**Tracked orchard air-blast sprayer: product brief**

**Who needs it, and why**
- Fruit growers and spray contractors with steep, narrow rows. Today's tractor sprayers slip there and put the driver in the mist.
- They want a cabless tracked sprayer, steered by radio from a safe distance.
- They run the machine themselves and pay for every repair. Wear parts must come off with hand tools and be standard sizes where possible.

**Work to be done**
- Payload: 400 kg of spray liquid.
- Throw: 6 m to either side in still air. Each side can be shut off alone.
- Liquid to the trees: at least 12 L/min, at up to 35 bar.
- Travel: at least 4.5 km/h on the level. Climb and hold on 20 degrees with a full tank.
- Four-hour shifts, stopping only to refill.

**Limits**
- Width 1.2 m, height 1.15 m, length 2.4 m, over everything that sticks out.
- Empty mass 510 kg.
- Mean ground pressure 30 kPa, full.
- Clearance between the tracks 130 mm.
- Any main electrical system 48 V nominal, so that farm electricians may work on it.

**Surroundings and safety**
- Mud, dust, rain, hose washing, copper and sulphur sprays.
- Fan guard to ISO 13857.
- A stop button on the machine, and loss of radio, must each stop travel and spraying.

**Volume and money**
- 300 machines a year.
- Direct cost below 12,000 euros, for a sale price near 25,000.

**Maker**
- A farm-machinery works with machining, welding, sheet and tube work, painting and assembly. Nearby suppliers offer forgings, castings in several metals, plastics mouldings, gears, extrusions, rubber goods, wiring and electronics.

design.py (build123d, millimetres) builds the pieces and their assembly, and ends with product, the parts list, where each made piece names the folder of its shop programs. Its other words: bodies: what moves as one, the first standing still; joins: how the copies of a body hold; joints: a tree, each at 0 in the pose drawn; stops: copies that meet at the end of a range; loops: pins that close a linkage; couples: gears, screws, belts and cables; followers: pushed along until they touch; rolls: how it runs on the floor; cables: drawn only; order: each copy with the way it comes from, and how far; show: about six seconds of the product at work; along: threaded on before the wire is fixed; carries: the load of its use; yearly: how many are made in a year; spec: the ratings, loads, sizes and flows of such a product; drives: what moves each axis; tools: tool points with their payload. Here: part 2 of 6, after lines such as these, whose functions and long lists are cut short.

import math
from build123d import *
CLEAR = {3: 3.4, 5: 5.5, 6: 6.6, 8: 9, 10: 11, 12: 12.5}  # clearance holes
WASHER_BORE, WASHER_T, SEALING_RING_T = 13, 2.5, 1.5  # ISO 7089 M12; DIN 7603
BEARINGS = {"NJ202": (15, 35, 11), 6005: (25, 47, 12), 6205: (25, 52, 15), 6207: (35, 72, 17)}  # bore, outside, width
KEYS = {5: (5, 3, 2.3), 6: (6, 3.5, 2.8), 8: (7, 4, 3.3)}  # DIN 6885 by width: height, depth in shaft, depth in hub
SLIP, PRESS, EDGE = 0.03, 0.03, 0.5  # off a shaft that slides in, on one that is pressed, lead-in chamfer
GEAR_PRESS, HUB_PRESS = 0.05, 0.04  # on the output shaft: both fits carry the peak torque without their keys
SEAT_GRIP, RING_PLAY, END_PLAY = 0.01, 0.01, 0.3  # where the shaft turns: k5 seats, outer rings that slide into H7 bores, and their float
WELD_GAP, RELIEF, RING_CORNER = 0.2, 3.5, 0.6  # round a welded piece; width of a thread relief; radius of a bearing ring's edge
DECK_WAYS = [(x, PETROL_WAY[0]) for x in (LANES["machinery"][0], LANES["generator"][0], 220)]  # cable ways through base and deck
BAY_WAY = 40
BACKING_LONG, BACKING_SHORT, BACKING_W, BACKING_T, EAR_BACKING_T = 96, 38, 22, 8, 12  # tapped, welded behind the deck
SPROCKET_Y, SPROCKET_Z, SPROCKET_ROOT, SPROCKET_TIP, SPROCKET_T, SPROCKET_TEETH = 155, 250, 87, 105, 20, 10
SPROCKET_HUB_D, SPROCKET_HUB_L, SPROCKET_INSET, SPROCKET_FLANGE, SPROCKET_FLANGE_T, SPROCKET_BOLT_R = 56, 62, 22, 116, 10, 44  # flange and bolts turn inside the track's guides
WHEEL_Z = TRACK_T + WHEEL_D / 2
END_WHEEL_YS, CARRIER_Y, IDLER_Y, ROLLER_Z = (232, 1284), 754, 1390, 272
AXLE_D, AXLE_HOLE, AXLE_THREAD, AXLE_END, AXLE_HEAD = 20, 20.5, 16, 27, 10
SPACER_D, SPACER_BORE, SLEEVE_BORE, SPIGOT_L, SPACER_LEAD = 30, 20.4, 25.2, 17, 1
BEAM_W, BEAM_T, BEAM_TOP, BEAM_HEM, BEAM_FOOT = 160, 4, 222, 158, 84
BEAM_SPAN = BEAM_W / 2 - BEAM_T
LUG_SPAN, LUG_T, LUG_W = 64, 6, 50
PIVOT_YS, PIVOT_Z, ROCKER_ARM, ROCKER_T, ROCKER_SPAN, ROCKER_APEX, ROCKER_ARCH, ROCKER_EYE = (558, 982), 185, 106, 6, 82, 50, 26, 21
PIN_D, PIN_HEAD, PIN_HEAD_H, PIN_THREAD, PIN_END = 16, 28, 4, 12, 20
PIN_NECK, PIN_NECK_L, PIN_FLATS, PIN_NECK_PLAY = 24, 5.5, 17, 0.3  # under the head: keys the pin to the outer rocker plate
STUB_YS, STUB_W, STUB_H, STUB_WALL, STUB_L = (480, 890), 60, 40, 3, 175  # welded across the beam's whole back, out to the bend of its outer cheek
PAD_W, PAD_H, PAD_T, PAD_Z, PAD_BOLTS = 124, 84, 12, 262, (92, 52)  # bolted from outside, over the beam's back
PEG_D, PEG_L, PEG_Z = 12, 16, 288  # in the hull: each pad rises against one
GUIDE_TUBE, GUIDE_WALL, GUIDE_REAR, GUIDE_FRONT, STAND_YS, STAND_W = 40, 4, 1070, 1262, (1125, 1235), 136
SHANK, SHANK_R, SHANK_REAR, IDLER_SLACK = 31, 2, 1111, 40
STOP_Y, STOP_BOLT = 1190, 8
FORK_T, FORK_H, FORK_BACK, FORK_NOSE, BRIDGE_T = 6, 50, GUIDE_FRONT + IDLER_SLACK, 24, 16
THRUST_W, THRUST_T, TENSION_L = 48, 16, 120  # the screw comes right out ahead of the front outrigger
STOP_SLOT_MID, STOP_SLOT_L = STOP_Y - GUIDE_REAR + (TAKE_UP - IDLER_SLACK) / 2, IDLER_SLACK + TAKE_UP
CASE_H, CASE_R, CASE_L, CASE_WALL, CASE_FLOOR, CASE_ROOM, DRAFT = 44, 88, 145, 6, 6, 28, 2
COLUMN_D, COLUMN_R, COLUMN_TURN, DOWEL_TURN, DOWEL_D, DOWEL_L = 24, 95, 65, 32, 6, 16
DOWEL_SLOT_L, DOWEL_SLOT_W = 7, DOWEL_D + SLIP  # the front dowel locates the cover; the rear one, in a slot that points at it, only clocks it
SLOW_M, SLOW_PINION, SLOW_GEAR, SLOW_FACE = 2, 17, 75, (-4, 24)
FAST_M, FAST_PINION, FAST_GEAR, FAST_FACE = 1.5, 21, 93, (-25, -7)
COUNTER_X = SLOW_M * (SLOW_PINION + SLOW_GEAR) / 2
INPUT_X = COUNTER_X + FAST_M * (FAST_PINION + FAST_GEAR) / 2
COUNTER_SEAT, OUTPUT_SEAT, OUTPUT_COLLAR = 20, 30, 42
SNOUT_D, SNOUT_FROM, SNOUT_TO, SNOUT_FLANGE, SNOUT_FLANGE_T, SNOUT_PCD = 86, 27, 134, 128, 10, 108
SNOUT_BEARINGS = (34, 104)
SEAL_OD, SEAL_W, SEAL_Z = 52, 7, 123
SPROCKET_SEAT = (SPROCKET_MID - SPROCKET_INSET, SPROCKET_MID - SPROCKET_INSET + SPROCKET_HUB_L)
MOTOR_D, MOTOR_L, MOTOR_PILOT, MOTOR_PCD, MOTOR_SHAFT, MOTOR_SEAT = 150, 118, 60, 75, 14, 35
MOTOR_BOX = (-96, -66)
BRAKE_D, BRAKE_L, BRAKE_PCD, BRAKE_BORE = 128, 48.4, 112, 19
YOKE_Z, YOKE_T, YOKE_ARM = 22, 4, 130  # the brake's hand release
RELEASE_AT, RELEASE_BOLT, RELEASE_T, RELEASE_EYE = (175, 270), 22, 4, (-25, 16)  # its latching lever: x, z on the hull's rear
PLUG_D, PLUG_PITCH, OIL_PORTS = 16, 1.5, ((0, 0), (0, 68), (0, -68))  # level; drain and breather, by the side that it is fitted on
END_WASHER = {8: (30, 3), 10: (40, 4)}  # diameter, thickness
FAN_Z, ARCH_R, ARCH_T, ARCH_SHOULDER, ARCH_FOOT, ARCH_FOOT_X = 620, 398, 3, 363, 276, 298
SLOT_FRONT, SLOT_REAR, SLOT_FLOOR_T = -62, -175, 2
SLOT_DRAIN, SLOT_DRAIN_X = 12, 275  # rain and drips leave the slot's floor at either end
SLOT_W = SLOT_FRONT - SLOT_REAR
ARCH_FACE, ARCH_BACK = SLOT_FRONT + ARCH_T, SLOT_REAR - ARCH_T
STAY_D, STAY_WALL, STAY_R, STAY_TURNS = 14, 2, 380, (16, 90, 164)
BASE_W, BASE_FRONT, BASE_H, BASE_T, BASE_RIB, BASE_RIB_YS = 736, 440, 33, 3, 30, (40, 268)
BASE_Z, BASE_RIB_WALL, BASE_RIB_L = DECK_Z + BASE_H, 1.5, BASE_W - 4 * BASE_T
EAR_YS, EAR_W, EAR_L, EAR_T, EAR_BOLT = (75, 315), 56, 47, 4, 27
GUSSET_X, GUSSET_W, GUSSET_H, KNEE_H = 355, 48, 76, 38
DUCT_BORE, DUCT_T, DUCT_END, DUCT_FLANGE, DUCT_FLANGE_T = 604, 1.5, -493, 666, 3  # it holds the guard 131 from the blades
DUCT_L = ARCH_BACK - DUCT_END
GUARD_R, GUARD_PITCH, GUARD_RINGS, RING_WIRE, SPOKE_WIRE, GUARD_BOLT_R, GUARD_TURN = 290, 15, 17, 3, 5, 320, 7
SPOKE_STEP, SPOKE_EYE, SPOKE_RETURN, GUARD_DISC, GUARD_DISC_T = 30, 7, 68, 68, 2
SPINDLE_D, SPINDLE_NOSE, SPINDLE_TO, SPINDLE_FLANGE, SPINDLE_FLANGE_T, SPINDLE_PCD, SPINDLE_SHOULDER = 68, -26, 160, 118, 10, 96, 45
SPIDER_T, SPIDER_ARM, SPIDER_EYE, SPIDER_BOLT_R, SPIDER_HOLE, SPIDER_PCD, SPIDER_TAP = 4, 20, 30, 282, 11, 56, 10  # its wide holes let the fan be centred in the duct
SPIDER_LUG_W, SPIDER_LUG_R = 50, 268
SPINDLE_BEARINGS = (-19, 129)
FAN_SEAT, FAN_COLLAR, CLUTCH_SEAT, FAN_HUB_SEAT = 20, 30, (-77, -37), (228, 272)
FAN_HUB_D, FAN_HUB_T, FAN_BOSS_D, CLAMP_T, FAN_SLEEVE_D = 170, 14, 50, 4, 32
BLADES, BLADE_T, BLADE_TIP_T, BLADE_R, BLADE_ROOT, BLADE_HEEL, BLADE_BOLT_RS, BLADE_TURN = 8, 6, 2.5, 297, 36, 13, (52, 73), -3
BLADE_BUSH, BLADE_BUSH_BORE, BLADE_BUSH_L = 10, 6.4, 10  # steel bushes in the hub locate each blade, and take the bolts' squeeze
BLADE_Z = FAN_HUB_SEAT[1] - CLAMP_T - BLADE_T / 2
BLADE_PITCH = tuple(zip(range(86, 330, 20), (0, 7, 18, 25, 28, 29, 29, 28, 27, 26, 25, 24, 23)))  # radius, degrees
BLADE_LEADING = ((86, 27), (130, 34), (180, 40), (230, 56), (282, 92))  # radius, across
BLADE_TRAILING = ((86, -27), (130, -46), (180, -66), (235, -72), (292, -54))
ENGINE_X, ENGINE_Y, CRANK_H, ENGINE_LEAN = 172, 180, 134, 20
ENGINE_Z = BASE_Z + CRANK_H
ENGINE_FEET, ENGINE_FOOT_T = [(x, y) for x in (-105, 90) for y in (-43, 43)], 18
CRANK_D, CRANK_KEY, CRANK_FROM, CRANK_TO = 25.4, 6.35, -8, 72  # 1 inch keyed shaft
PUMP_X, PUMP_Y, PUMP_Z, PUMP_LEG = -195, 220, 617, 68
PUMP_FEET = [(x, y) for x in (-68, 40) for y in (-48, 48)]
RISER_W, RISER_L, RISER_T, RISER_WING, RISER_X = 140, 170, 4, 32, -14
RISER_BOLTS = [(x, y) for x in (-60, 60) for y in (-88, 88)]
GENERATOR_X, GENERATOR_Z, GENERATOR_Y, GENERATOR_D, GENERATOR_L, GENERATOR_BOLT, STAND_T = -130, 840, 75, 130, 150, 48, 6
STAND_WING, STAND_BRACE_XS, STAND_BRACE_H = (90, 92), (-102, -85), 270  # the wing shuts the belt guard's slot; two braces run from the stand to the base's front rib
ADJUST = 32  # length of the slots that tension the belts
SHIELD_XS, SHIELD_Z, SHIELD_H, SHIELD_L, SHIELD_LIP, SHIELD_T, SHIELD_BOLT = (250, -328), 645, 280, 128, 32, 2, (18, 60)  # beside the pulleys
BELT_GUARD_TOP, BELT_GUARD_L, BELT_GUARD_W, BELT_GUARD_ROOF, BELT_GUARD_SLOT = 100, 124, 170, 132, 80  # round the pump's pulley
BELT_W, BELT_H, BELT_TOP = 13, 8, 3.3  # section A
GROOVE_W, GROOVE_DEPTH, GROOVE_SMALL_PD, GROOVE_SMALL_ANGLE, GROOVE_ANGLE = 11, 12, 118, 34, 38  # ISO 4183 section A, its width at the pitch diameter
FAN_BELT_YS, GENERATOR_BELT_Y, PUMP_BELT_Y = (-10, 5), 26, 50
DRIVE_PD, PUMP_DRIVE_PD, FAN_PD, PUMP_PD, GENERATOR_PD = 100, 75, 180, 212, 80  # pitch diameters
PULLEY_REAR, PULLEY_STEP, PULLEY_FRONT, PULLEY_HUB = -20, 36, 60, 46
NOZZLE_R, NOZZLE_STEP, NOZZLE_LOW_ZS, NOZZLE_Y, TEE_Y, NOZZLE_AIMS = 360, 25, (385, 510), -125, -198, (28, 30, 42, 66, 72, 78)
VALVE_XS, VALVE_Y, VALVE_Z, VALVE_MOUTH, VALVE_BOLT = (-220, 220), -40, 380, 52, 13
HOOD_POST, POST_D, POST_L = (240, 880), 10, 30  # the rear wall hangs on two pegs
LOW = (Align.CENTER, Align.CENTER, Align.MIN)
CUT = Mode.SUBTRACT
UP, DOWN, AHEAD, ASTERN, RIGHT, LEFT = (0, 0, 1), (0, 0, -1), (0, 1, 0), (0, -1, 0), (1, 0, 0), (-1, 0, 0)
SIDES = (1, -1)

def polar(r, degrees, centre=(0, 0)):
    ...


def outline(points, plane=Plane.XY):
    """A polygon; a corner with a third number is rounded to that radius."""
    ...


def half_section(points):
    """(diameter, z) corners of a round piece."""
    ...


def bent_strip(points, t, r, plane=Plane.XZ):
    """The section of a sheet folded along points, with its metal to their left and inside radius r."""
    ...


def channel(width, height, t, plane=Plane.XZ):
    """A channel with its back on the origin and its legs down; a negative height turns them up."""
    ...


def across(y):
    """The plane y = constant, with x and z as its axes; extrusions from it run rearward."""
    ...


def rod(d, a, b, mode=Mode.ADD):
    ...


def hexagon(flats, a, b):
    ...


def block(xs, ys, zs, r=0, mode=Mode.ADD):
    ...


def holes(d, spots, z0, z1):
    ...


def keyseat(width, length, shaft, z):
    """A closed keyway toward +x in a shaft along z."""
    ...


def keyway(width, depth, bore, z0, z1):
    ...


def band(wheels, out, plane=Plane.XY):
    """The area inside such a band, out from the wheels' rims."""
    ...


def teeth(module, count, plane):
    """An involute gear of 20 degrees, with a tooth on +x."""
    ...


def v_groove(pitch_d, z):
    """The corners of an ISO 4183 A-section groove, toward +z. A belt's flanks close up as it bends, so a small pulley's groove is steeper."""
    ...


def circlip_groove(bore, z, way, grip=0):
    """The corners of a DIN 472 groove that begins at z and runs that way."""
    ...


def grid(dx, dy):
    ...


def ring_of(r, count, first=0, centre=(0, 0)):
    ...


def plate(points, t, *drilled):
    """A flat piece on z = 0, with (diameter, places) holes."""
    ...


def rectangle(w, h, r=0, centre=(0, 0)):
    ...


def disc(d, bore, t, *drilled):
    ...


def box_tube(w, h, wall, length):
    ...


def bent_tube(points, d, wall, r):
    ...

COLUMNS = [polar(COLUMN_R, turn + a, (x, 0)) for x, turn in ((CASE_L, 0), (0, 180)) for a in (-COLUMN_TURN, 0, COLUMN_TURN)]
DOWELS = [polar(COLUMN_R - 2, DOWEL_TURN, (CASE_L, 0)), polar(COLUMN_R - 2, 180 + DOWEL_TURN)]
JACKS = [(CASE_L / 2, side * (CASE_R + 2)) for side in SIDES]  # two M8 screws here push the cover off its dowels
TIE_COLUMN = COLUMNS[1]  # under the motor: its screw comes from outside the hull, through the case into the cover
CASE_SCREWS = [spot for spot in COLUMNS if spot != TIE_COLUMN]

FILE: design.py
def make_rocker_plate():
    drop = WHEEL_Z - PIVOT_Z
    half = [(ROCKER_ARM + 42, drop + 2, ROCKER_EYE - 4), (ROCKER_ARM - 6, drop - 36, ROCKER_EYE - 3), (46, -ROCKER_ARCH, 50)]
    return plate([(0, ROCKER_APEX, 24), *half, *[(-x, y, r) for x, y, r in half[::-1]]], ROCKER_T, (PIN_D + 0.3, [(0, 0)]), (AXLE_HOLE, [(side * ROCKER_ARM, drop) for side in SIDES]))


def make_keyed_rocker_plate():
    with BuildPart() as piece:
        add(make_rocker_plate())
        with BuildSketch():
            Circle((PIN_NECK + PIN_NECK_PLAY) / 2)
            Rectangle(PIN_FLATS + PIN_NECK_PLAY, 2 * PIN_NECK, mode=Mode.INTERSECT)
        extrude(amount=ROCKER_T, mode=CUT)
    return piece.part


def make_outrigger():
    return box_tube(STUB_W, STUB_H, STUB_WALL, STUB_L)


def make_outrigger_pad():
    half, seat, top = PEG_D / 2 + WELD_GAP, PEG_Z - PAD_Z, PAD_H / 2
    with BuildPart() as pad:
        add(plate(rectangle(PAD_W, PAD_H, 8), PAD_T, (CLEAR[10], grid(*PAD_BOLTS)), (2 * half, [(0, seat)])))
        flank = [(half, seat), (half, top - 6), (half + 4, top)]
        extrude(outline(flank + [(-x, y) for x, y in flank[::-1]]), amount=PAD_T, mode=CUT)
    return pad.part


def make_hull_peg():
    return disc(PEG_D, 0, PEG_L)


def make_guide_stand():
    seat, half = ROLLER_Z - GUIDE_TUBE / 2 - BEAM_TOP, GUIDE_TUBE / 2 + WELD_GAP
    side = [(STAND_W / 2, 0), (STAND_W / 2, 6), (half + 10, seat + 28), (half, seat + 28), (half, seat, 3)]
    return plate(side + [(-x, *rest) for x, *rest in side[::-1]], LUG_T)


def make_guide_tube():
    """Along z from its rear end; the stop bolt runs in the slot in its +y wall."""
    with BuildPart() as tube:
        add(box_tube(GUIDE_TUBE, GUIDE_TUBE, GUIDE_WALL, GUIDE_FRONT - GUIDE_REAR))
        with BuildSketch(across(GUIDE_TUBE / 2)):
            with Locations((0, STOP_SLOT_MID)):
                SlotCenterToCenter(STOP_SLOT_L, CLEAR[STOP_BOLT], rotation=90)
        extrude(amount=GUIDE_WALL + 1, mode=CUT)
    return tube.part


def make_thrust_plate():
    return plate(rectangle(THRUST_W, THRUST_W, 6), THRUST_T, (16, [(0, 0)]))


def make_fork_shank():
    with BuildPart() as shank:
        extrude(outline(rectangle(SHANK, SHANK, SHANK_R)), amount=FORK_BACK - SHANK_REAR)
        rod(STOP_BOLT, (0, -SHANK, STOP_Y - SHANK_REAR), (0, SHANK, STOP_Y - SHANK_REAR), CUT)
    return shank.part


def make_fork_bridge():
    return plate(rectangle(BRIDGE_T, FORK_H), 2 * BEAM_SPAN)


def make_fork_cheek():
    """Its origin is on the axle."""
    back, half = FORK_BACK - IDLER_Y, FORK_H / 2
    return plate([(back, -half), (FORK_NOSE, -half, 10), (FORK_NOSE, half, 10), (back, half)], FORK_T, (AXLE_HOLE, [(0, 0)]))


SPROCKET_BOLTS = ring_of(SPROCKET_BOLT_R, SPROCKET_TEETH // 2)


def make_sprocket():
    """With the track frame off, it is unbolted and slides off over the hub's end."""
    with BuildPart() as sprocket:
        with BuildSketch():
            Circle(SPROCKET_ROOT)
            with PolarLocations(0, SPROCKET_TEETH, 0):
                add(outline([(SPROCKET_ROOT - 4, -17), (SPROCKET_TIP, -9, 5), (SPROCKET_TIP, 9, 5), (SPROCKET_ROOT - 4, 17)]))
            with Locations(*SPROCKET_BOLTS):
                Circle(CLEAR[10] / 2, mode=CUT)
            Circle(SPROCKET_HUB_D / 2 + 0.1, mode=CUT)
        extrude(amount=SPROCKET_T)
    return sprocket.part


def bore_section(bore, z0, z1):
    """A bore with a lead-in at each end, from z1 down to z0."""
    return [(bore + 2 * EDGE, z1), (bore, z1 - EDGE), (bore, z0 + EDGE), (bore + 2 * EDGE, z0)]


def make_sprocket_hub():
    face = SPROCKET_INSET - SPROCKET_T / 2
    rear = face - SPROCKET_FLANGE_T
    with BuildPart() as hub:
        revolve(half_section([(SPROCKET_HUB_D, 0), (SPROCKET_HUB_D, rear), (SPROCKET_FLANGE, rear), (SPROCKET_FLANGE, face), (SPROCKET_HUB_D, face), (SPROCKET_HUB_D, SPROCKET_HUB_L),
                              *bore_section(OUTPUT_SEAT, 0, SPROCKET_HUB_L)]), Axis.Z)
        holes(10, SPROCKET_BOLTS, rear, face)
        keyway(8, KEYS[8][2], OUTPUT_SEAT, 0, SPROCKET_HUB_L)
    return hub.part


def make_sprocket_washer():
    return disc(END_WASHER[10][0], CLEAR[10], END_WASHER[10][1])


def make_shaft_washer():
    return disc(END_WASHER[8][0], CLEAR[8], END_WASHER[8][1])


# ---------------------------------------------------------------- Gearbox

CASE_BOSSES = [((0, 0), SNOUT_FLANGE, CASE_ROOM), ((COUNTER_X - 8, 0), 70, CASE_ROOM)]  # place, diameter, height of its face
COVER_BOSSES = [*[(port, 34, CASE_ROOM + 4) for port in OIL_PORTS], ((COUNTER_X, 0), 50, CASE_ROOM), ((INPUT_X, 0), 104, MOTOR_SEAT - 1)]
SNOUT_BOLTS, MOTOR_BOLTS = ring_of(SNOUT_PCD / 2, 4, 45), ring_of(MOTOR_PCD / 2, 4, 45, (INPUT_X, 0))
SPOT_FACE, DOWEL_DEPTH = 12, 10
DOWEL_LINE = math.degrees(math.atan2(DOWELS[0][1] - DOWELS[1][1], DOWELS[0][0] - DOWELS[1][0]))
POCKET_D, POCKET_RELIEF, POCKET_FLOOR = BEARINGS["NJ202"][1] + RING_PLAY, 28, CASE_ROOM + BEARINGS["NJ202"][2] + END_PLAY / 2
CASE_SLOPE = math.tan(math.radians(DRAFT))


def drafted(a, b, r, z0, z1):
    """A round-ended prism from place a to place b, which has radius r at z = 0 and narrows upward."""
    with BuildPart() as prism:
        loft([band([(*a, r), (*b, r)], -CASE_SLOPE * z, Plane.XY.offset(z)) for z in (z0, z1)], ruled=True)
    return prism.part


def case_room(bosses, bottom=0):
    with BuildPart() as room:
        add(drafted((0, 0), (CASE_L, 0), CASE_R - CASE_WALL, bottom, CASE_H - CASE_FLOOR))
        fillet(room.edges().group_by(Axis.Z)[-1], 3)
        for (x, y), d, face in bosses:
            with Locations((x, y, face)):
                Cone(d / 2, d / 2 + CASE_SLOPE * CASE_H, CASE_H, align=LOW, mode=CUT)
    return room.part


def case_outside(hand, stock=0):
    """One half of the gearbox, with its joint face at z = 0; stock lies on that and on the back."""
    with BuildPart() as case:
        add(drafted((0, 0), (CASE_L, 0), CASE_R, -stock, CASE_H + stock))
        for d, spots in ((COLUMN_D, COLUMNS), (COLUMN_D - 6, [(x, hand * y) for x, y in DOWELS + JACKS])):
            for x, y in spots:
                add(drafted((x, y), (min(max(x, 0), CASE_L), 0), d / 2, -stock, CASE_H + stock))
        fillet([edge for edge in case.edges() if abs((edge % 0.5).Z) > 0.9], 4)
    return case.part


def case_half(bosses, hand):
    with BuildPart() as half:
        add(case_outside(hand))
        add(case_room(bosses), mode=CUT)
        holes(POCKET_RELIEF, [(COUNTER_X, 0)], 0, POCKET_FLOOR + 1)  # clears the inner ring
        for d, spots, mouth, floor in ((POCKET_D, [(COUNTER_X, 0)], CASE_ROOM, POCKET_FLOOR), (DOWEL_D, [(x, hand * y) for x, y in DOWELS], 0, DOWEL_DEPTH)):
            holes(d, spots, 0, floor)
            with Locations(*[(x, y, mouth) for x, y in spots]):
                Cone(d / 2 + EDGE, d / 2, EDGE, align=LOW, mode=CUT)
    return half.part


def make_gear_case():
    with BuildPart() as case:
        add(case_half(CASE_BOSSES, 1))
        holes(SNOUT_D, [(0, 0)], 0, CASE_H)
        holes(8, SNOUT_BOLTS, 0, CASE_H)
        holes(10, CASE_SCREWS, 0, CASE_H)
        holes(CLEAR[10], [TIE_COLUMN], 0, CASE_H)
    return case.part


def make_gear_cover():
    with BuildPart() as cover:
        add(case_half(COVER_BOSSES, -1))
        holes(MOTOR_PILOT, [(INPUT_X, 0)], 0, CASE_H)
        holes(CLEAR[6], MOTOR_BOLTS, 0, CASE_H)
        holes(SPOT_FACE, MOTOR_BOLTS, 0, MOTOR_SEAT)
        holes(CLEAR[10], CASE_SCREWS, 0, CASE_H)
        holes(10, [TIE_COLUMN], 0, CASE_H)
        holes(8, JACKS, 0, CASE_H)
        holes(PLUG_D, OIL_PORTS, 0, CASE_H)
        for wider, depth, taper in ((0, DOWEL_DEPTH, 0), (2 * EDGE, EDGE, 45)):  # the rear dowel's slot, and its lead-in
            with BuildSketch():
                with Locations((DOWELS[1][0], -DOWELS[1][1])):
                    SlotOverall(DOWEL_SLOT_L + wider, DOWEL_SLOT_W + wider, rotation=-DOWEL_LINE)
            extrude(amount=depth, taper=taper, mode=CUT)
    return cover.part


def bore_relief(number, places):
    """The corners of the wider stretch between the seats of two bearings."""
    _, bore, width = BEARINGS[number]
    start, end = places[0] + width + 2, places[1] - 2
    return [(bore + RING_PLAY, start), (bore + 1, start + 2), (bore + 1, end - 2), (bore + RING_PLAY, end)]


SNOUT_SHOULDER, SNOUT_PILOT = SNOUT_BEARINGS[1] + BEARINGS[6207][2] + END_PLAY, SNOUT_D - 0.05
SNOUT_BORE = [(BEARINGS[6207][1] + RING_PLAY, SNOUT_SHOULDER), (62, SNOUT_SHOULDER), (62, SEAL_Z - 1), (SEAL_OD, SEAL_Z - 1), (SEAL_OD, SEAL_Z + SEAL_W), (42, SEAL_Z + SEAL_W), (42, SNOUT_TO)]


def make_output_housing():
    bore, pilot, top = BEARINGS[6207][1], SNOUT_PILOT, CASE_H + SNOUT_FLANGE_T
    with BuildPart() as housing:
        revolve(half_section([(bore + 2 * EDGE, SNOUT_FROM), (bore + RING_PLAY, SNOUT_FROM + EDGE), *circlip_groove(bore, SNOUT_BEARINGS[0], -1, -RING_PLAY)[::-1], *bore_relief(6207, SNOUT_BEARINGS),
                              *SNOUT_BORE, (SNOUT_D - 4, SNOUT_TO), (SNOUT_D, SNOUT_TO - 2),
                              (SNOUT_D, top), (SNOUT_FLANGE, top), (SNOUT_FLANGE, CASE_H), (pilot, CASE_H), (pilot, SNOUT_FROM + EDGE), (pilot - 2 * EDGE, SNOUT_FROM)]), Axis.Z)
        holes(CLEAR[8], SNOUT_BOLTS, CASE_H, top)
    return housing.part


def steps(*lands):
    """The outline of a shaft from lands (diameter, from, to), with a lead-in at each end and at each step that a piece is pushed over."""
    points = []
    for k, (d, z0, z1) in enumerate(lands):
        rises, falls = k == 0 or lands[k - 1][0] < d - 2 * EDGE, k == len(lands) - 1 or lands[k + 1][0] < d - 2 * EDGE
        points += [(d - 2 * EDGE, z0), (d, z0 + EDGE)] if rises else [(d, z0)]
        points += [(d, z1 - EDGE), (d - 2 * EDGE, z1)] if falls else [(d, z1)]
    return list(dict.fromkeys(points))


def shaft_section(lands):
    return half_section([(0, lands[0][1]), *steps(*lands), (0, lands[-1][2])])


OUTPUT_LANDS = [(OUTPUT_SEAT + GEAR_PRESS, *SLOW_FACE), (BEARINGS[6207][0] + SEAT_GRIP, SLOW_FACE[1], SNOUT_BEARINGS[0] + BEARINGS[6207][2]), (OUTPUT_COLLAR, SNOUT_BEARINGS[0] + BEARINGS[6207][2], SNOUT_BEARINGS[1]),
                (BEARINGS[6207][0] + SEAT_GRIP, SNOUT_BEARINGS[1], SPROCKET_SEAT[0]), (OUTPUT_SEAT + HUB_PRESS, SPROCKET_SEAT[0], SPROCKET_SEAT[1] - 1)]
OUTPUT_KEYS = [(8, 25, OUTPUT_SEAT, sum(SLOW_FACE) / 2), (8, 56, OUTPUT_SEAT, sum(SPROCKET_SEAT) / 2 - 0.5)]  # width, length, shaft, middle
END_THREAD = 24  # depth of the thread in a shaft's end


def make_output_shaft():
    with BuildPart() as shaft:
        revolve(shaft_section(OUTPUT_LANDS), Axis.Z)
        for key in OUTPUT_KEYS:
            keyseat(*key)
        holes(10, [(0, 0)], OUTPUT_LANDS[-1][2] - END_THREAD, OUTPUT_LANDS[-1][2])
    return shaft.part


COUNTER_TEETH = (FAST_FACE[1], SLOW_FACE[1] + 1)
COUNTER_LANDS = [(BEARINGS["NJ202"][0] + SEAT_GRIP, -CASE_ROOM - BEARINGS["NJ202"][2], -CASE_ROOM), (COUNTER_SEAT + PRESS, -CASE_ROOM, COUNTER_TEETH[0]), (SLOW_M * (SLOW_PINION + 2), *COUNTER_TEETH),
                 (COUNTER_SEAT, COUNTER_TEETH[1], CASE_ROOM), (BEARINGS["NJ202"][0] + SEAT_GRIP, CASE_ROOM, CASE_ROOM + BEARINGS["NJ202"][2])]
COUNTER_KEY = (6, 14, COUNTER_SEAT, sum(FAST_FACE) / 2)

def make_countershaft():
    with BuildPart() as shaft:
        root = SLOW_M * (SLOW_PINION - 4)
        revolve(shaft_section([(min(d, root), z0, z1) for d, z0, z1 in COUNTER_LANDS]), Axis.Z)
        extrude(teeth(SLOW_M, SLOW_PINION, Plane.XY.offset(COUNTER_TEETH[0])), amount=COUNTER_TEETH[1] - COUNTER_TEETH[0])
        keyseat(*COUNTER_KEY)
    return shaft.part


GEARS = {  # module, teeth, width, bore, key, lightening holes
    "Output gear": (SLOW_M, SLOW_GEAR, SLOW_FACE[1] - SLOW_FACE[0], OUTPUT_SEAT, 8, ring_of(46, 6, 30)),
    "Counter gear": (FAST_M, FAST_GEAR, FAST_FACE[1] - FAST_FACE[0], COUNTER_SEAT, 6, ring_of(42, 6, 30)),
    "Motor pinion": (FAST_M, FAST_PINION, FAST_FACE[1] - FAST_FACE[0] + 2, MOTOR_SHAFT, 5, []),
}
GEAR_HOLE = 24


def gear(name):
    module, count, width, bore, key, lightening = GEARS[name]
    with BuildPart() as piece:
        extrude(teeth(module, count, Plane.XY), amount=width)
        revolve(half_section([(0, 0), (0, width), *bore_section(bore, 0, width)]), Axis.Z, mode=CUT)
        keyway(key, KEYS[key][2], bore, 0, width)
        if lightening:
            holes(GEAR_HOLE, lightening, 0, width)
    return piece.part


def make_output_gear():
    return gear("Output gear")


def make_counter_gear():
    return gear("Counter gear")


def make_motor_pinion():
    return gear("Motor pinion")


PINION_SEAT = (CASE_H + FAST_FACE[0] - 1, CASE_H + FAST_FACE[1] + 1)  # from the motor's face
MOTOR_KEY = (5, 16, MOTOR_SHAFT, sum(PINION_SEAT) / 2)
BRAKE_KEY = (6, 16, BRAKE_BORE, -MOTOR_L - 10)
BRAKE_BOLTS, BRAKE_TAPS, BRAKE_THREAD, PACK_END = ring_of(BRAKE_PCD / 2, 3, 90), ring_of(BRAKE_PCD / 2, 3, -90), 14, 24 - MOTOR_L


def make_motor_stator():
    with BuildPart() as motor:
        ribs = [p for z in range(20, MOTOR_L - 20, 12) for p in ((MOTOR_D, -z), (MOTOR_D - 14, -z - 1), (MOTOR_D - 14, -z - 7), (MOTOR_D, -z - 8))]
        revolve(half_section([(18.1, 3), (MOTOR_PILOT - 0.05, 3), (MOTOR_PILOT - 0.05, 0), (MOTOR_D - 10, 0), (MOTOR_D, -5), *ribs, (MOTOR_D, 5 - MOTOR_L), (MOTOR_D - 10, -MOTOR_L), (20.1, -MOTOR_L),
                              (20.1, 16 - MOTOR_L), (116, 16 - MOTOR_L), (116, PACK_END), (77, PACK_END), (77, -28), (116, -28), (116, -18), (18.1, -18)]), Axis.Z)
        holes(6, ring_of(MOTOR_PCD / 2, 4, 45), -14, 0)
        holes(6, BRAKE_TAPS, -MOTOR_L, BRAKE_THREAD - MOTOR_L)
        block(MOTOR_BOX, (-22, 22), (-100, -40), 3)  # terminal box
    return motor.part


def make_motor_rotor():
    with BuildPart() as rotor:
        tail = -MOTOR_L - 20
        revolve(half_section([(0, tail), (BRAKE_BORE, tail), (BRAKE_BORE, -MOTOR_L - 0.1), (20, -MOTOR_L - 0.1), (20, 16.2 - MOTOR_L), (26, 16.2 - MOTOR_L), (26, PACK_END), (76, PACK_END), (76, -28), (26, -28), (26, -18.2),
                              (18, -18.2), (18, PINION_SEAT[0]), (MOTOR_SHAFT + PRESS, PINION_SEAT[0]), (MOTOR_SHAFT + PRESS, PINION_SEAT[1]), (0, PINION_SEAT[1])]), Axis.Z)
        keyseat(*MOTOR_KEY)
        keyseat(*BRAKE_KEY)
    return rotor.part


def make_brake_body():
    """A sealing band shuts the disc's gap, and a cap the back."""
    with BuildPart() as brake:
        revolve(half_section([(35, 9.2), (BRAKE_D - 4, 9.2), (BRAKE_D - 4, 0), (BRAKE_D, 0), (BRAKE_D, BRAKE_L - 1), (BRAKE_D - 2, BRAKE_L), (0, BRAKE_L), (0, BRAKE_L - 3), (35, BRAKE_L - 3)]), Axis.Z)
        for x, y in BRAKE_BOLTS:
            rod(10, (x, y, 0), (x, y, 10))
        holes(6.4, BRAKE_BOLTS, 0, BRAKE_L)
        for side in SIDES:
            rod(8, (0, side * (BRAKE_D / 2 - 2), YOKE_Z), (0, side * (BRAKE_D / 2 + 7), YOKE_Z))
    return brake.part


def make_brake_yoke():
    """Pulled away from the motor, it lifts the armature off the disc."""
    with BuildPart() as yoke:
        with BuildSketch(Plane.XY.offset(YOKE_Z)):
            Circle(BRAKE_D / 2 + 1 + YOKE_T)
            Circle(BRAKE_D / 2 + 1, mode=CUT)
            with Locations((10, 0)):
                Rectangle(BRAKE_D, 2 * BRAKE_D, align=(Align.MIN, Align.CENTER), mode=CUT)
        extrude(amount=8, both=True)
        block((-YOKE_ARM - 10, -BRAKE_D / 2 - 2), (-10, 10), (YOKE_Z - YOKE_T, YOKE_Z + YOKE_T))
        rod(8.1, (0, -BRAKE_D, YOKE_Z), (0, BRAKE_D, YOKE_Z), CUT)
    return yoke.part


def make_release_bracket():
    """It stands on z = 0; the Bowden cable comes from -x."""
    x, z = RELEASE_EYE
    with BuildPart() as bracket:
        add(plate(rectangle(-2 * x, 2 * RELEASE_BOLT + 18, 6), RELEASE_T, (CLEAR[6], [(0, side * RELEASE_BOLT) for side in SIDES])))
        block((x, -x), (-11, 11), (1, z + 11), 3)
        block((x + 12, -x), (-6.2, 6.2), (RELEASE_T, z + 11), mode=CUT)
        rod(6, (10, -8, z), (10, 8, z))
    return bracket.part


def make_release_lever():
    z = RELEASE_EYE[1]
    with BuildPart() as lever:
        extrude(band([(10, z, 11), (100, z + 14, 6)], 0, Plane.XZ), amount=6, both=True)
        rod(6.1, (10, -8, z), (10, 8, z), CUT)
    return lever.part


def make_brake_disc():
    with BuildPart() as rotor:
        revolve(half_section([(BRAKE_BORE, 0.1), (100, 0.1), (100, 9.1), (34, 9.1), (34, 20), (BRAKE_BORE, 20)]), Axis.Z)
        keyway(6, KEYS[6][2], BRAKE_BORE, 0, 20)
    return rotor.part


def make_shaft_seal():
    shaft = BEARINGS[6207][0]
    with BuildPart() as seal:
        revolve(half_section([(SEAL_OD, 0, RING_CORNER), (SEAL_OD, SEAL_W), (SEAL_OD - 4, SEAL_W), (SEAL_OD - 4, 2), (shaft + 5, 2), (shaft + 5, 6), (shaft, 5.5), (shaft, 4.5), (shaft + 2, 0)]), Axis.Z)
    return seal.part


def make_oil_plug():
    with BuildPart() as plug:
        revolve(half_section([(0, -12), (PLUG_D, -12), (PLUG_D, 0), (21, 0), (21, 3), (0, 3)]), Axis.Z)
        hexagon(17, (0, 0, 3), (0, 0, 9))
    return plug.part


def make_breather_plug():
    with BuildPart() as plug:
        add(make_oil_plug())
        rod(14, (0, 0, 9), (0, 0, 18))
        rod(4, (0, 0, -12), (0, 0, 14), CUT)
        rod(2, (-8, 0, 13), (8, 0, 13), CUT)
    return plug.part


def make_sealing_ring():
    return disc(20, PLUG_D + 0.2, SEALING_RING_T)


def make_dowel():
    return disc(DOWEL_D, 0, DOWEL_L)


# ---------------------------------------------------------------- Base, fan housing and guard

NOZZLE_TURNS = [90 - NOZZLE_STEP * (k + 0.5) for k in range(4)][::-1]
NOZZLES = [(NOZZLE_R, z - FAN_Z, 0) for z in NOZZLE_LOW_ZS] + [(*polar(NOZZLE_R, a), a) for a in NOZZLE_TURNS]  # right side, from the fan's axis: x, z, outward direction
SPINDLE_BOLTS = ring_of(SPINDLE_PCD / 2, 4, 45)
STAYS = [polar(STAY_R, turn) for turn in STAY_TURNS]
VALVE_BOLTS = [(x + way * VALVE_BOLT, VALVE_Z - FAN_Z) for x in VALVE_XS for way in SIDES]
HOOD_POSTS = [(side * HOOD_POST[0], HOOD_POST[1]) for side in SIDES]
GUARD_BOLTS = [polar(SPOKE_EYE, GUARD_TURN + 60 * k - 90, p) for k, p in enumerate(ring_of(GUARD_BOLT_R, 6, GUARD_TURN))]
ENGINE_BOLTS = [(ENGINE_X + x, ENGINE_Y + y) for x, y in ENGINE_FEET]
RISER_AT = (PUMP_X + RISER_X, PUMP_Y)
SHIELD_BOLTS = [(x - side * SHIELD_BOLT[0], SHIELD_Z + way * SHIELD_BOLT[1]) for x, side in zip(SHIELD_XS, SIDES) for way in SIDES]


def arch(bore, *drilled):
    """About the fan's axis."""
    shoulder, foot = ARCH_SHOULDER - FAN_Z, ARCH_FOOT - FAN_Z
    with BuildPart() as piece:
        with BuildSketch():
            with BuildLine():
                CenterArc((0, 0), ARCH_R, 0, 180)
                Polyline((-ARCH_R, 0), (-ARCH_R, shoulder), (-ARCH_FOOT_X, foot), (ARCH_FOOT_X, foot), (ARCH_R, shoulder), (ARCH_R, 0))
            make_face()
            Circle(bore / 2, mode=CUT)
        extrude(amount=ARCH_T)
        for d, spots in drilled:
            holes(d, spots, 0, ARCH_T)
    return piece.part


def make_front_arch():
    return arch(SPINDLE_D + 0.4, (CLEAR[8], SPINDLE_BOLTS), (CLEAR[5], VALVE_BOLTS), (CLEAR[6], [(x, z - FAN_Z) for x, z in SHIELD_BOLTS]),
                (POST_D + WELD_GAP, [(x, z - FAN_Z) for x, z in HOOD_POSTS]), (STAY_D + WELD_GAP, STAYS))


def make_rear_arch():
    return arch(DUCT_BORE, (13.5, [(side * x, z) for side in SIDES for x, z, _ in NOZZLES]), (CLEAR[6], GUARD_BOLTS))


def make_slot_floor():
    shoulder, foot, inset = ARCH_SHOULDER - FAN_Z + 3, ARCH_FOOT - FAN_Z + 3, 1
    with BuildPart() as floor:
        extrude(bent_strip([(inset - ARCH_R, shoulder), (inset - ARCH_FOOT_X, foot), (ARCH_FOOT_X - inset, foot), (ARCH_R - inset, shoulder)], SLOT_FLOOR_T, SLOT_FLOOR_T), amount=SLOT_W)
        holes(SLOT_DRAIN, [(side * SLOT_DRAIN_X, -SLOT_W / 2) for side in SIDES], foot, foot + SLOT_FLOOR_T)
    return floor.part


def make_slot_stay():
    return disc(STAY_D, STAY_D - 2 * STAY_WALL, SLOT_W + ARCH_T)


def make_duct():
    return disc(DUCT_BORE + 2 * DUCT_T, DUCT_BORE, DUCT_L)


def make_duct_foot():
    return disc(DUCT_FLANGE, DUCT_BORE + 2 * DUCT_T + WELD_GAP, DUCT_FLANGE_T, (CLEAR[6], GUARD_BOLTS))


def make_duct_rim():
    return disc(DUCT_FLANGE, DUCT_BORE + 2 * DUCT_T + WELD_GAP, DUCT_FLANGE_T, (CLEAR[8], GUARD_BOLTS))


def make_base():
    corner = 2 * BASE_T
    with BuildPart() as base:
        extrude(channel(BASE_W, BASE_H, BASE_T, across(BASE_FRONT - corner)), amount=BASE_FRONT - corner - ARCH_FACE)
        extrude(bent_strip([(BASE_FRONT, -BASE_H), (BASE_FRONT, 0), (0, 0)], BASE_T, BASE_T, Plane.YZ), amount=BASE_W / 2 - corner, both=True)
        with BuildSketch():
            with Locations(*ENGINE_BOLTS):
                SlotCenterToCenter(ADJUST, CLEAR[10])
            with Locations(*[(RISER_AT[0] + x, RISER_AT[1] + y) for x, y in RISER_BOLTS]):
                SlotCenterToCenter(ADJUST, CLEAR[8])
            with Locations(*DECK_WAYS):
                Circle(BAY_WAY / 2)
        extrude(amount=-BASE_T, mode=CUT)
        holes(CLEAR[6], STARTER_BOLTS, -BASE_T, 0)
        holes(CLEAR[5], module_screws("Relay box"), -BASE_T, 0)
    return base.part


def make_base_rib():
    return box_tube(BASE_RIB, BASE_RIB, BASE_RIB_WALL, BASE_RIB_L)


def make_base_ear():
    with BuildPart() as ear:
        extrude(channel(EAR_W, 3 - BASE_H, EAR_T, Plane.YZ), amount=EAR_L)
        fillet(ear.edges().filter_by(Axis.Y).group_by(Axis.Z)[-1].group_by(Axis.X)[-1], 12)
        holes(CLEAR[10], [(EAR_BOLT, 0)], 0, EAR_T)
    return ear.part


def gusset(height):
    return plate([(0, 0), (GUSSET_W, 0), (GUSSET_W, 5), (5, height), (0, height)], BASE_T)


def make_base_gusset():
    return gusset(GUSSET_H)


def make_base_knee():
    return gusset(KNEE_H + BASE_H - BASE_T)


def make_generator_stand():
    """About the generator's axis; its foot stands beside the pump."""
    foot, (wide, high) = BASE_Z - GENERATOR_Z, STAND_WING
    with BuildPart() as stand:
        extrude(outline([(-25, foot + high, 20), (-25 - wide, foot + high, 8), (-25 - wide, foot), (48, foot), (48, -130, 30), (75, -70, 30), (75, 60, 20), (-75, 60, 20), (-75, -70, 30), (-25, -140, 30)]), amount=STAND_T)
        with BuildSketch():
            with Locations((ADJUST / 2 - 50, 0)):
                SlotCenterToCenter(100, 32)
            with Locations(*[(0, side * (GENERATOR_BOLT - 6)) for side in SIDES]):
                SlotCenterToCenter(ADJUST, CLEAR[8])
        extrude(amount=STAND_T, mode=CUT)
    return stand.part


def make_stand_brace():
    reach = BASE_RIB_YS[1] + BASE_RIB / 2 - GENERATOR_Y
    return plate([(0, 0), (reach, 0), (reach, 10), (20, STAND_BRACE_H), (0, STAND_BRACE_H)], BASE_T)


def make_pump_riser():
    top, half = PUMP_Z - PUMP_LEG - BASE_Z, RISER_W / 2
    with BuildPart() as riser:
        inner = half - RISER_T
        extrude(bent_strip([(-half - RISER_WING, 0), (-inner, 0), (-inner, top - RISER_T), (inner, top - RISER_T), (inner, 0), (half + RISER_WING, 0)], RISER_T, RISER_T, Plane.YZ), amount=RISER_L / 2, both=True)
        holes(CLEAR[8], RISER_BOLTS, 0, RISER_T)
        holes(CLEAR[8], [(x - RISER_X, y) for x, y in PUMP_FEET], top - RISER_T, top)
    return riser.part


def clamp_bar(d, half):
    """It lies under the base's slots, and keeps two threads from turning."""
    return plate(rectangle(2 * half + 30, BACKING_W, 3), BACKING_T, (d, [(side * half, 0) for side in SIDES]))


def make_stud_bar():
    return clamp_bar(10, ENGINE_FEET[-1][1])


def make_riser_bar():
    return clamp_bar(8, RISER_BOLTS[-1][0])


def make_belt_shield():
    """Its origin is the middle of its fold, on the front plate."""
    with BuildPart() as shield:
        extrude(bent_strip([(-SHIELD_LIP, 0), (0, 0), (0, SHIELD_L)], SHIELD_T, SHIELD_T, Plane.XY), amount=SHIELD_H / 2, both=True)
        fillet(shield.edges().filter_by(Axis.X).group_by(Axis.Y)[-1], 20)
        for way in SIDES:
            rod(CLEAR[6], (-SHIELD_BOLT[0], 0, way * SHIELD_BOLT[1]), (-SHIELD_BOLT[0], SHIELD_T, way * SHIELD_BOLT[1]), CUT)
    return shield.part


def make_belt_guard():
    """It boxes in the pump's pulley and the belt's nip toward the pump's levers. Its origin is on the front plate, at its fold and midway in height between its bolts."""
    foot, top, front, fold = -SHIELD_H / 2, BELT_GUARD_TOP, BELT_GUARD_L, 2 * SHIELD_T
    with BuildPart() as guard:
        extrude(bent_strip([(BELT_GUARD_W, front), (0, front), (0, 0), (SHIELD_LIP, 0)], SHIELD_T, SHIELD_T, Plane.XY.offset(foot)), amount=top - fold - foot)
        extrude(bent_strip([(BELT_GUARD_ROOF, top), (0, top), (0, 0)], SHIELD_T, SHIELD_T, across(front - fold)), amount=front - 2 * fold)
        with BuildSketch(across(front)):
            with Locations((PUMP_X - SHIELD_XS[1], foot)):
                RectangleRounded(BELT_GUARD_SLOT, 2 * (PUMP_Z - SHIELD_Z - foot + 26), 26)
        extrude(amount=SHIELD_T, mode=CUT)
        for way in SIDES:
            rod(CLEAR[6], (SHIELD_BOLT[0], 0, way * SHIELD_BOLT[1]), (SHIELD_BOLT[0], SHIELD_T, way * SHIELD_BOLT[1]), CUT)
    return guard.part


RING_GAP, SET_DOWN = 0.5, 0.3  # closed by a butt weld; how far crossed wires sink into each other


def ring_radius(number):
    return GUARD_R - GUARD_PITCH * (number - 1)


def ring_arc(r):
    return 360 - math.degrees(RING_GAP / r)


def make_guard_ring(number):
    r = ring_radius(number)
    with BuildPart() as ring:
        with BuildSketch(Plane.XZ):
            with Locations((r, 0)):
                Circle(RING_WIRE / 2)
        revolve(axis=Axis.Z, revolution_arc=ring_arc(r))
    return ring.part


SPOKE_TIP = GUARD_R + RING_WIRE


def make_guard_arm():
    """One wire: in along a spoke, round behind the centre disc, and out along an arm to its eye."""
    tip = polar(SPOKE_TIP, SPOKE_STEP)
    with BuildPart() as arm:
        with BuildLine() as path:
            FilletPolyline(tip, (0, 0), (GUARD_BOLT_R, 0), radius=SPOKE_EYE)
            CenterArc((GUARD_BOLT_R, -SPOKE_EYE), SPOKE_EYE, 90, -180)
            Line((GUARD_BOLT_R, -2 * SPOKE_EYE), (GUARD_BOLT_R - SPOKE_RETURN, -2 * SPOKE_EYE))
        with BuildSketch(Plane((*tip, 0), z_dir=(*tip, 0))):
            Circle(SPOKE_WIRE / 2)
        sweep(path=path.wire())
    return arm.part


def make_guard_disc():
    return disc(GUARD_DISC, 0, GUARD_DISC_T)


# ---------------------------------------------------------------- Fan

SLEEVE_FROM = SPINDLE_BEARINGS[1] + BEARINGS[6205][2]
SPINDLE_SEAT, FAN_JOURNAL = SLEEVE_FROM + END_PLAY, BEARINGS[6205][0] + SEAT_GRIP
FAN_LANDS = [(FAN_SEAT - SLIP, CLUTCH_SEAT[0] + 1, CLUTCH_SEAT[1]), (FAN_JOURNAL, CLUTCH_SEAT[1], SPINDLE_BEARINGS[0] + BEARINGS[6205][2]), (FAN_COLLAR, SPINDLE_BEARINGS[0] + BEARINGS[6205][2], SPINDLE_BEARINGS[1]),
             (FAN_JOURNAL, SPINDLE_BEARINGS[1], SPINDLE_TO), (BEARINGS[6205][0] - 0.1, SPINDLE_TO, FAN_HUB_SEAT[0] - 1), (FAN_SEAT - SLIP, FAN_HUB_SEAT[0] - 1, FAN_HUB_SEAT[1] - 1)]
FAN_KEYS = [(6, 28, FAN_SEAT, sum(seat) / 2) for seat in (CLUTCH_SEAT, FAN_HUB_SEAT)]
BLADE_BOLTS = [p for r in BLADE_BOLT_RS for p in ring_of(r, BLADES)]
BALANCE_HOLES = ring_of(BLADE_BOLT_RS[1], BLADES, 180 / BLADES)  # M6, for balancing screws from the back
FAN_HUB_FACE = BLADE_Z - BLADE_T / 2
BUSH_FLOOR = FAN_HUB_FACE + BLADE_T - BLADE_BUSH_L
SPIDER_TURNS, SPIDER_SCREWS = (90, 210, 330), ring_of(SPIDER_PCD / 2, 4, 45)
SPIDER_BOLTS = [polar(SPIDER_BOLT_R, turn) for turn in SPIDER_TURNS]


def make_spindle_housing():
    bore = BEARINGS[6205][1]
    with BuildPart() as housing:
        revolve(half_section([(bore + 2 * EDGE, SPINDLE_NOSE), (bore + RING_PLAY, SPINDLE_NOSE + EDGE), *circlip_groove(bore, SPINDLE_BEARINGS[0], -1, -RING_PLAY)[::-1],
                              *bore_relief(6205, SPINDLE_BEARINGS), (bore + RING_PLAY, SPINDLE_SEAT),
                              (SPINDLE_SHOULDER, SPINDLE_SEAT), (SPINDLE_SHOULDER, SPINDLE_TO), (SPINDLE_D - 4, SPINDLE_TO), (SPINDLE_D, SPINDLE_TO - 2), (SPINDLE_D, SPINDLE_FLANGE_T), (SPINDLE_FLANGE, SPINDLE_FLANGE_T), (SPINDLE_FLANGE, 0),
                              (SPINDLE_D, 0), (SPINDLE_D, SPINDLE_NOSE + EDGE), (SPINDLE_D - 2 * EDGE, SPINDLE_NOSE)]), Axis.Z)
        holes(CLEAR[8], SPINDLE_BOLTS, 0, SPINDLE_FLANGE_T)
        holes(5, SPIDER_SCREWS, SPINDLE_TO - SPIDER_TAP, SPINDLE_TO)
    return housing.part


def make_spindle_spider():
    """It steadies the spindle's rear end in the duct, so that the fan runs below its first resonance."""
    with BuildPart() as spider:
        with BuildSketch():
            Circle(SPINDLE_D / 2 + 4)
            with PolarLocations(SPIDER_BOLT_R / 2, len(SPIDER_TURNS), SPIDER_TURNS[0]):
                Rectangle(SPIDER_BOLT_R, SPIDER_ARM)
            with Locations(*SPIDER_BOLTS):
                Circle(SPIDER_EYE / 2)
        extrude(amount=SPIDER_T)
        for d, spots in ((SPINDLE_SHOULDER - 5, [(0, 0)]), (CLEAR[5], SPIDER_SCREWS), (SPIDER_HOLE, SPIDER_BOLTS)):
            holes(d, spots, 0, SPIDER_T)
    return spider.part


def make_spider_lug():
    """About the fan's axis; its outer edge fits the duct."""
    with BuildPart() as lug:
        with BuildSketch():
            Circle(DUCT_BORE / 2)
            with Locations((SPIDER_LUG_R + SPIDER_LUG_W, 0)):
                RectangleRounded(2 * SPIDER_LUG_W, SPIDER_LUG_W, 12, mode=Mode.INTERSECT)
        extrude(amount=BACKING_T)
        holes(8, [(SPIDER_BOLT_R, 0)], 0, BACKING_T)
    return lug.part


def make_fan_shaft():
    with BuildPart() as shaft:
        revolve(shaft_section(FAN_LANDS), Axis.Z)
        for key in FAN_KEYS:
            keyseat(*key)
        holes(8, [(0, 0)], FAN_LANDS[0][1], FAN_LANDS[0][1] + END_THREAD)
        holes(8, [(0, 0)], FAN_LANDS[-1][2] - END_THREAD, FAN_LANDS[-1][2])
    return shaft.part


def make_fan_sleeve():
    """The hub is clamped against it, and it against the rear bearing."""
    return disc(FAN_SLEEVE_D, SLEEVE_BORE, FAN_HUB_SEAT[0] - SLEEVE_FROM)


def make_fan_hub():
    back = FAN_HUB_FACE - FAN_HUB_T
    with BuildPart() as hub:
        revolve(half_section([(FAN_BOSS_D, FAN_HUB_SEAT[0]), (FAN_BOSS_D, back), (FAN_HUB_D, back), (FAN_HUB_D, FAN_HUB_FACE), (FAN_BOSS_D, FAN_HUB_FACE), (FAN_BOSS_D, FAN_HUB_SEAT[1]),
                              *bore_section(FAN_SEAT, *FAN_HUB_SEAT)]), Axis.Z)
        keyway(6, KEYS[6][2], FAN_SEAT, *FAN_HUB_SEAT)
        holes(6, BLADE_BOLTS + BALANCE_HOLES, back, FAN_HUB_FACE)
        holes(BLADE_BUSH, BLADE_BOLTS, BUSH_FLOOR, FAN_HUB_FACE)
    return hub.part


def make_blade_clamp():
    return disc(FAN_HUB_D, FAN_BOSS_D + 0.4, CLAMP_T, (CLEAR[6], BLADE_BOLTS))


def make_blade_bush():
    with BuildPart() as bush:
        revolve(half_section([(BLADE_BUSH_BORE, 0), *steps((BLADE_BUSH + SEAT_GRIP, 0, BLADE_BUSH_L)), (BLADE_BUSH_BORE, BLADE_BUSH_L)]), Axis.Z)
    return bush.part


def blade_layer(low, high, top=None, half=120):
    """What lies between two shares of the blade's thickness over its twisted, cambered middle surface, or up to a level top. The blade thins from root to tip."""
    def curve(r, pitch, lift):
        slope = math.tan(math.radians(pitch))
        return [(r, v, lift + slope * v * (1 - v / (8 * half))) for v in (-half, 0, half)]
    sections, neck = [], BLADE_PITCH[0][0]
    for r, pitch in BLADE_PITCH:
        t = BLADE_T + (BLADE_TIP_T - BLADE_T) * (r - neck) / (BLADE_R - neck)
        under, over = curve(r, pitch, low * t), curve(r, 0, top) if top else curve(r, pitch, high * t)
        edges = [Edge.make_spline(side, parameters=[0, 1, 2]) if k % 2 == 0 else Edge.make_line(*side) for k, side in enumerate((under, (under[-1], over[-1]), over[::-1], (over[0], under[0])))]
        sections.append(Face(Wire(edges)))
    with BuildPart() as layer:
        loft(sections)
        block((BLADE_ROOT - 25, neck), (-half, half), (low * BLADE_T, top or high * BLADE_T))
    return layer.part


def make_fan_blade():
    """Along x; z points at the guard, and +y leads."""
    with BuildPart() as blade:
        with BuildSketch() as plan:
            with BuildLine():
                tips = [polar(BLADE_R, math.degrees(math.atan2(edge[-1][1], edge[-1][0]))) for edge in (BLADE_LEADING, BLADE_TRAILING)]
                for edge, tip, side in zip((BLADE_LEADING, BLADE_TRAILING), tips, SIDES):
                    neck = (edge[0][0] - 3, edge[0][1] - side)
                    Spline(neck, *edge[1:-1], tip)
                    Line((BLADE_ROOT, side * BLADE_HEEL), neck)
                Line((BLADE_ROOT, -BLADE_HEEL), (BLADE_ROOT, BLADE_HEEL))
                ThreePointArc(tips[0], (BLADE_R, 0), tips[1])
            make_face()
            fillet(plan.vertices().sort_by(Axis.Y)[-1], 4)
            fillet(plan.vertices().sort_by_distance((*tips[1], 0))[0], 14)
        extrude(amount=BLADE_R / 3, both=True)
        add(blade_layer(-0.5, 0.5), mode=Mode.INTERSECT)
        holes(BLADE_BUSH + 0.1, [(r, 0) for r in BLADE_BOLT_RS], -BLADE_T, BLADE_T)
    return blade.part


def make_clutch_coil():
    with BuildPart() as coil:
        revolve(half_section([(SPINDLE_D + 0.2, -ARCH_T), (SPINDLE_FLANGE, -ARCH_T), (SPINDLE_FLANGE, -30), (SPINDLE_D + 0.2, -30)]), Axis.Z)
        holes(8, SPINDLE_BOLTS, -ARCH_T - 16, -ARCH_T)
    return coil.part


def make_clutch_pulley():
    rim, (front, rear) = FAN_PD + 2 * BELT_TOP, CLUTCH_SEAT
    with BuildPart() as pulley:
        grooves = [p for y in FAN_BELT_YS[::-1] for p in v_groove(FAN_PD, SLOT_FRONT - y)]
        revolve(half_section([(FAN_SEAT, front), (44, front), (44, front + 3), (FAN_PD - 24, front + 3), (FAN_PD - 24, front), (rim, front), *grooves, (rim, -30.5), (64, -30.5), (64, rear), (FAN_SEAT, rear)]), Axis.Z)
        keyway(6, KEYS[6][2], FAN_SEAT, front, rear)
    return pulley.part


# ---------------------------------------------------------------- Engine, belts, generator and pump

PULLEY_OUTSIDE = [(DRIVE_PD + 2 * BELT_TOP, PULLEY_REAR), (DRIVE_PD + 2 * BELT_TOP, PULLEY_STEP), (PUMP_DRIVE_PD + 2 * BELT_TOP, PULLEY_STEP), (PUMP_DRIVE_PD + 2 * BELT_TOP, PULLEY_FRONT), (PULLEY_HUB, PULLEY_FRONT), (PULLEY_HUB, CRANK_TO)]
PULLEY_GROOVES = [(DRIVE_PD, y) for y in (*FAN_BELT_YS, GENERATOR_BELT_Y)] + [(PUMP_DRIVE_PD, PUMP_BELT_Y)]
PULLEY_RECESS, CRANK_KEYWAY = 44, 3.2


def make_engine_pulley():
    """z is the product's y."""
    with BuildPart() as pulley:
        revolve(half_section([*PULLEY_OUTSIDE, (CRANK_D, CRANK_TO), (CRANK_D, CRANK_FROM - 1), (PULLEY_RECESS, CRANK_FROM - 1), (PULLEY_RECESS, PULLEY_REAR)]), Axis.Z)
        for groove in PULLEY_GROOVES:
            revolve(half_section(v_groove(*groove)), Axis.Z, mode=CUT)
        keyway(CRANK_KEY, CRANK_KEYWAY, CRANK_D, PULLEY_REAR, CRANK_TO)
    return pulley.part


def v_belt(first, second, centre):
    """Round a pulley at the origin and one at centre. Its flanks are drawn all round as they close up on the engine's pulley"""
    wheels = [(0, 0, first / 2), (*centre, second / 2)]
    narrow = BELT_W / 2 - BELT_H * math.tan(math.radians(GROOVE_SMALL_ANGLE / 2))
    with BuildPart() as belt:
        extrude(band(wheels, BELT_TOP - 0.1), amount=BELT_W / 2 - 0.1, both=True)
        loft([band(wheels, out, Plane.XY.offset(z)) for out, z in ((BELT_TOP, -BELT_W / 2), (BELT_TOP - BELT_H, -narrow), (BELT_TOP - BELT_H, narrow), (BELT_TOP, BELT_W / 2))], ruled=True, mode=CUT)
    return belt.part

def make_fan_belt():
    return v_belt(DRIVE_PD, FAN_PD, (-ENGINE_X, FAN_Z - ENGINE_Z))


def make_pump_belt():
    return v_belt(PUMP_DRIVE_PD, PUMP_PD, (PUMP_X - ENGINE_X, PUMP_Z - ENGINE_Z))


def make_generator_belt():
    return v_belt(DRIVE_PD, GENERATOR_PD, (GENERATOR_X - ENGINE_X, GENERATOR_Z - ENGINE_Z))


CYLINDER = Plane((0, -8, 0), AHEAD, (math.cos(math.radians(ENGINE_LEAN)), 0, math.sin(math.radians(ENGINE_LEAN))))  # z runs up the bore
HEAD_TOP = 262
SOLENOID, KILL_TERMINAL = (-130, 78, 134), (-40, 60, 122)
LIFT_PUMP, LIFT_BARB, CARBURETTOR_INLET = Vector(160, 151, 22), 36, (260, 142, 104)


def make_engine_block():
    """The engine's origin is on its crank, over the middle of its feet."""
    boss = CRANK_TO - ENGINE_Y + 8
    with BuildPart() as engine:
        extrude(outline([(-92, -CRANK_H + 10), (70, -CRANK_H + 10), (74, -70, 20), (118, -30, 30), (100, 100, 40), (-70, 112, 50), (-135, 30, 60), (-128, -60, 40)], across(78)), amount=156)
        block((-122, 106), (-74, 78), (-CRANK_H, ENGINE_FOOT_T - CRANK_H), 3)
        rod(170, (0, -78, 0), (0, -88, 0))
        rod(70, (0, -88, 0), (0, boss, 0))
        for x, z in ring_of(100, 7, 20):  # bosses of the side cover
            rod(18, (x - 6, -60, z - 4), (x - 6, -86, z - 4))
            hexagon(12, (x - 6, -86, z - 4), (x - 6, -93, z - 4))
        extrude(outline(rectangle(96, 96, 30), CYLINDER.offset(80)), amount=HEAD_TOP - 80)
        for z in range(122, HEAD_TOP - 24, 12):  # cooling fins
            extrude(outline(rectangle(138, 132, 20), CYLINDER.offset(z)), amount=4)
        extrude(outline(rectangle(126, 116, 34), CYLINDER.offset(HEAD_TOP - 14)), amount=14)
        rod(62, (-92, -40, 122), (-92, 78, 122))  # starter
        rod(30, (SOLENOID[0], 10, SOLENOID[2]), SOLENOID)
        rod(8, (KILL_TERMINAL[0], KILL_TERMINAL[1], 90), KILL_TERMINAL)
        rod(30, (70, -66, -80), (104, -66, -58))  # oil filler
        rod(24.2, (104, -66, -58), (121, -66, -47), CUT)
        holes(CLEAR[10], ENGINE_FEET, -CRANK_H, ENGINE_FOOT_T - CRANK_H)
        holes(26, ENGINE_FEET, ENGINE_FOOT_T - CRANK_H, -86)
        for x, y in ENGINE_FEET:  # room for the nuts
            block((x, 1.5 * x), (y - 13, y + 13), (ENGINE_FOOT_T - CRANK_H, -86), mode=CUT)
        rod(34, (220, 30, 100), (220, 61, 100))  # inlet port
        rod(30.1, (0, boss, 0), (0, 60, 0), CUT)
        rod(130, (0, -52, 0), (0, 36, 0), CUT)
    return engine.part


def make_engine_crank():
    """z is the product's y."""
    with BuildPart() as crank:
        revolve(half_section([(0, CRANK_FROM), (CRANK_D - SLIP, CRANK_FROM), (CRANK_D - SLIP, CRANK_TO), (30, CRANK_TO), (30, ENGINE_Y - 51.8), (120, ENGINE_Y - 51.8), (120, ENGINE_Y - 30), (36, ENGINE_Y - 30),
                              (36, ENGINE_Y + 14), (120, ENGINE_Y + 14), (120, ENGINE_Y + 35.8), (30, ENGINE_Y + 35.8), (30, ENGINE_Y + 58), (0, ENGINE_Y + 58)]), Axis.Z)
        block((0, CRANK_D / 2 + CRANK_KEYWAY - 0.3), (0.02 - CRANK_KEY / 2, CRANK_KEY / 2 - 0.02), (CRANK_FROM + 4, CRANK_TO - 16))  # its key
        holes(8, [(0, 0)], CRANK_FROM, CRANK_FROM + END_THREAD)
    return crank.part


def make_engine_valve_cover():
    with BuildPart() as cover:
        for flats, z0, z1 in ((112, 0, 5), (92, 5, 24)):
            extrude(outline([(*p, 22) for p in ring_of(flats / math.sqrt(3), 6)], CYLINDER.offset(HEAD_TOP + z0)), amount=z1 - z0)
        fillet(cover.faces().sort_by(Axis(CYLINDER.origin, CYLINDER.z_dir))[-1].edges(), 10)
        rod(26, CYLINDER.from_local_coords((0, 0, HEAD_TOP + 20)), CYLINDER.from_local_coords((0, 0, HEAD_TOP + 27)))
        hexagon(12, CYLINDER.from_local_coords((0, 0, HEAD_TOP + 27)), CYLINDER.from_local_coords((0, 0, HEAD_TOP + 34)))
    return cover.part


def make_engine_silencer():
    with BuildPart() as silencer:
        block((120, 300), (-150, 36), (178, 312), 14)
        for z in range(198, 300, 14):  # slots of the heat shield
            block((296, 300), (-126, 12), (z, z + 6), mode=CUT)
        for y, z in ((-120, 250), (-80, 208)):  # the shield's screws
            hexagon(8, (298, y, z), (304, y, z))
        add(bent_tube([(200, -77, 74), (200, -112, 74), (200, -112, 182)], 30, 0, 22))
    return silencer.part


def make_engine_cowl():
    with BuildPart() as cowl:
        revolve(outline([(0, 78), (124, 78), (124, 170, 20), (100, 176), (92, 222, 16), (0, 222)]), Axis.Y)
        block((60, 200), (78, 140), (-10, 120), 12)
        block((120, 285), (62, 215), (168, 290), 20)  # air cleaner
        block((190, 250), (132, 160), (70, 180), 8)
    return cowl.part
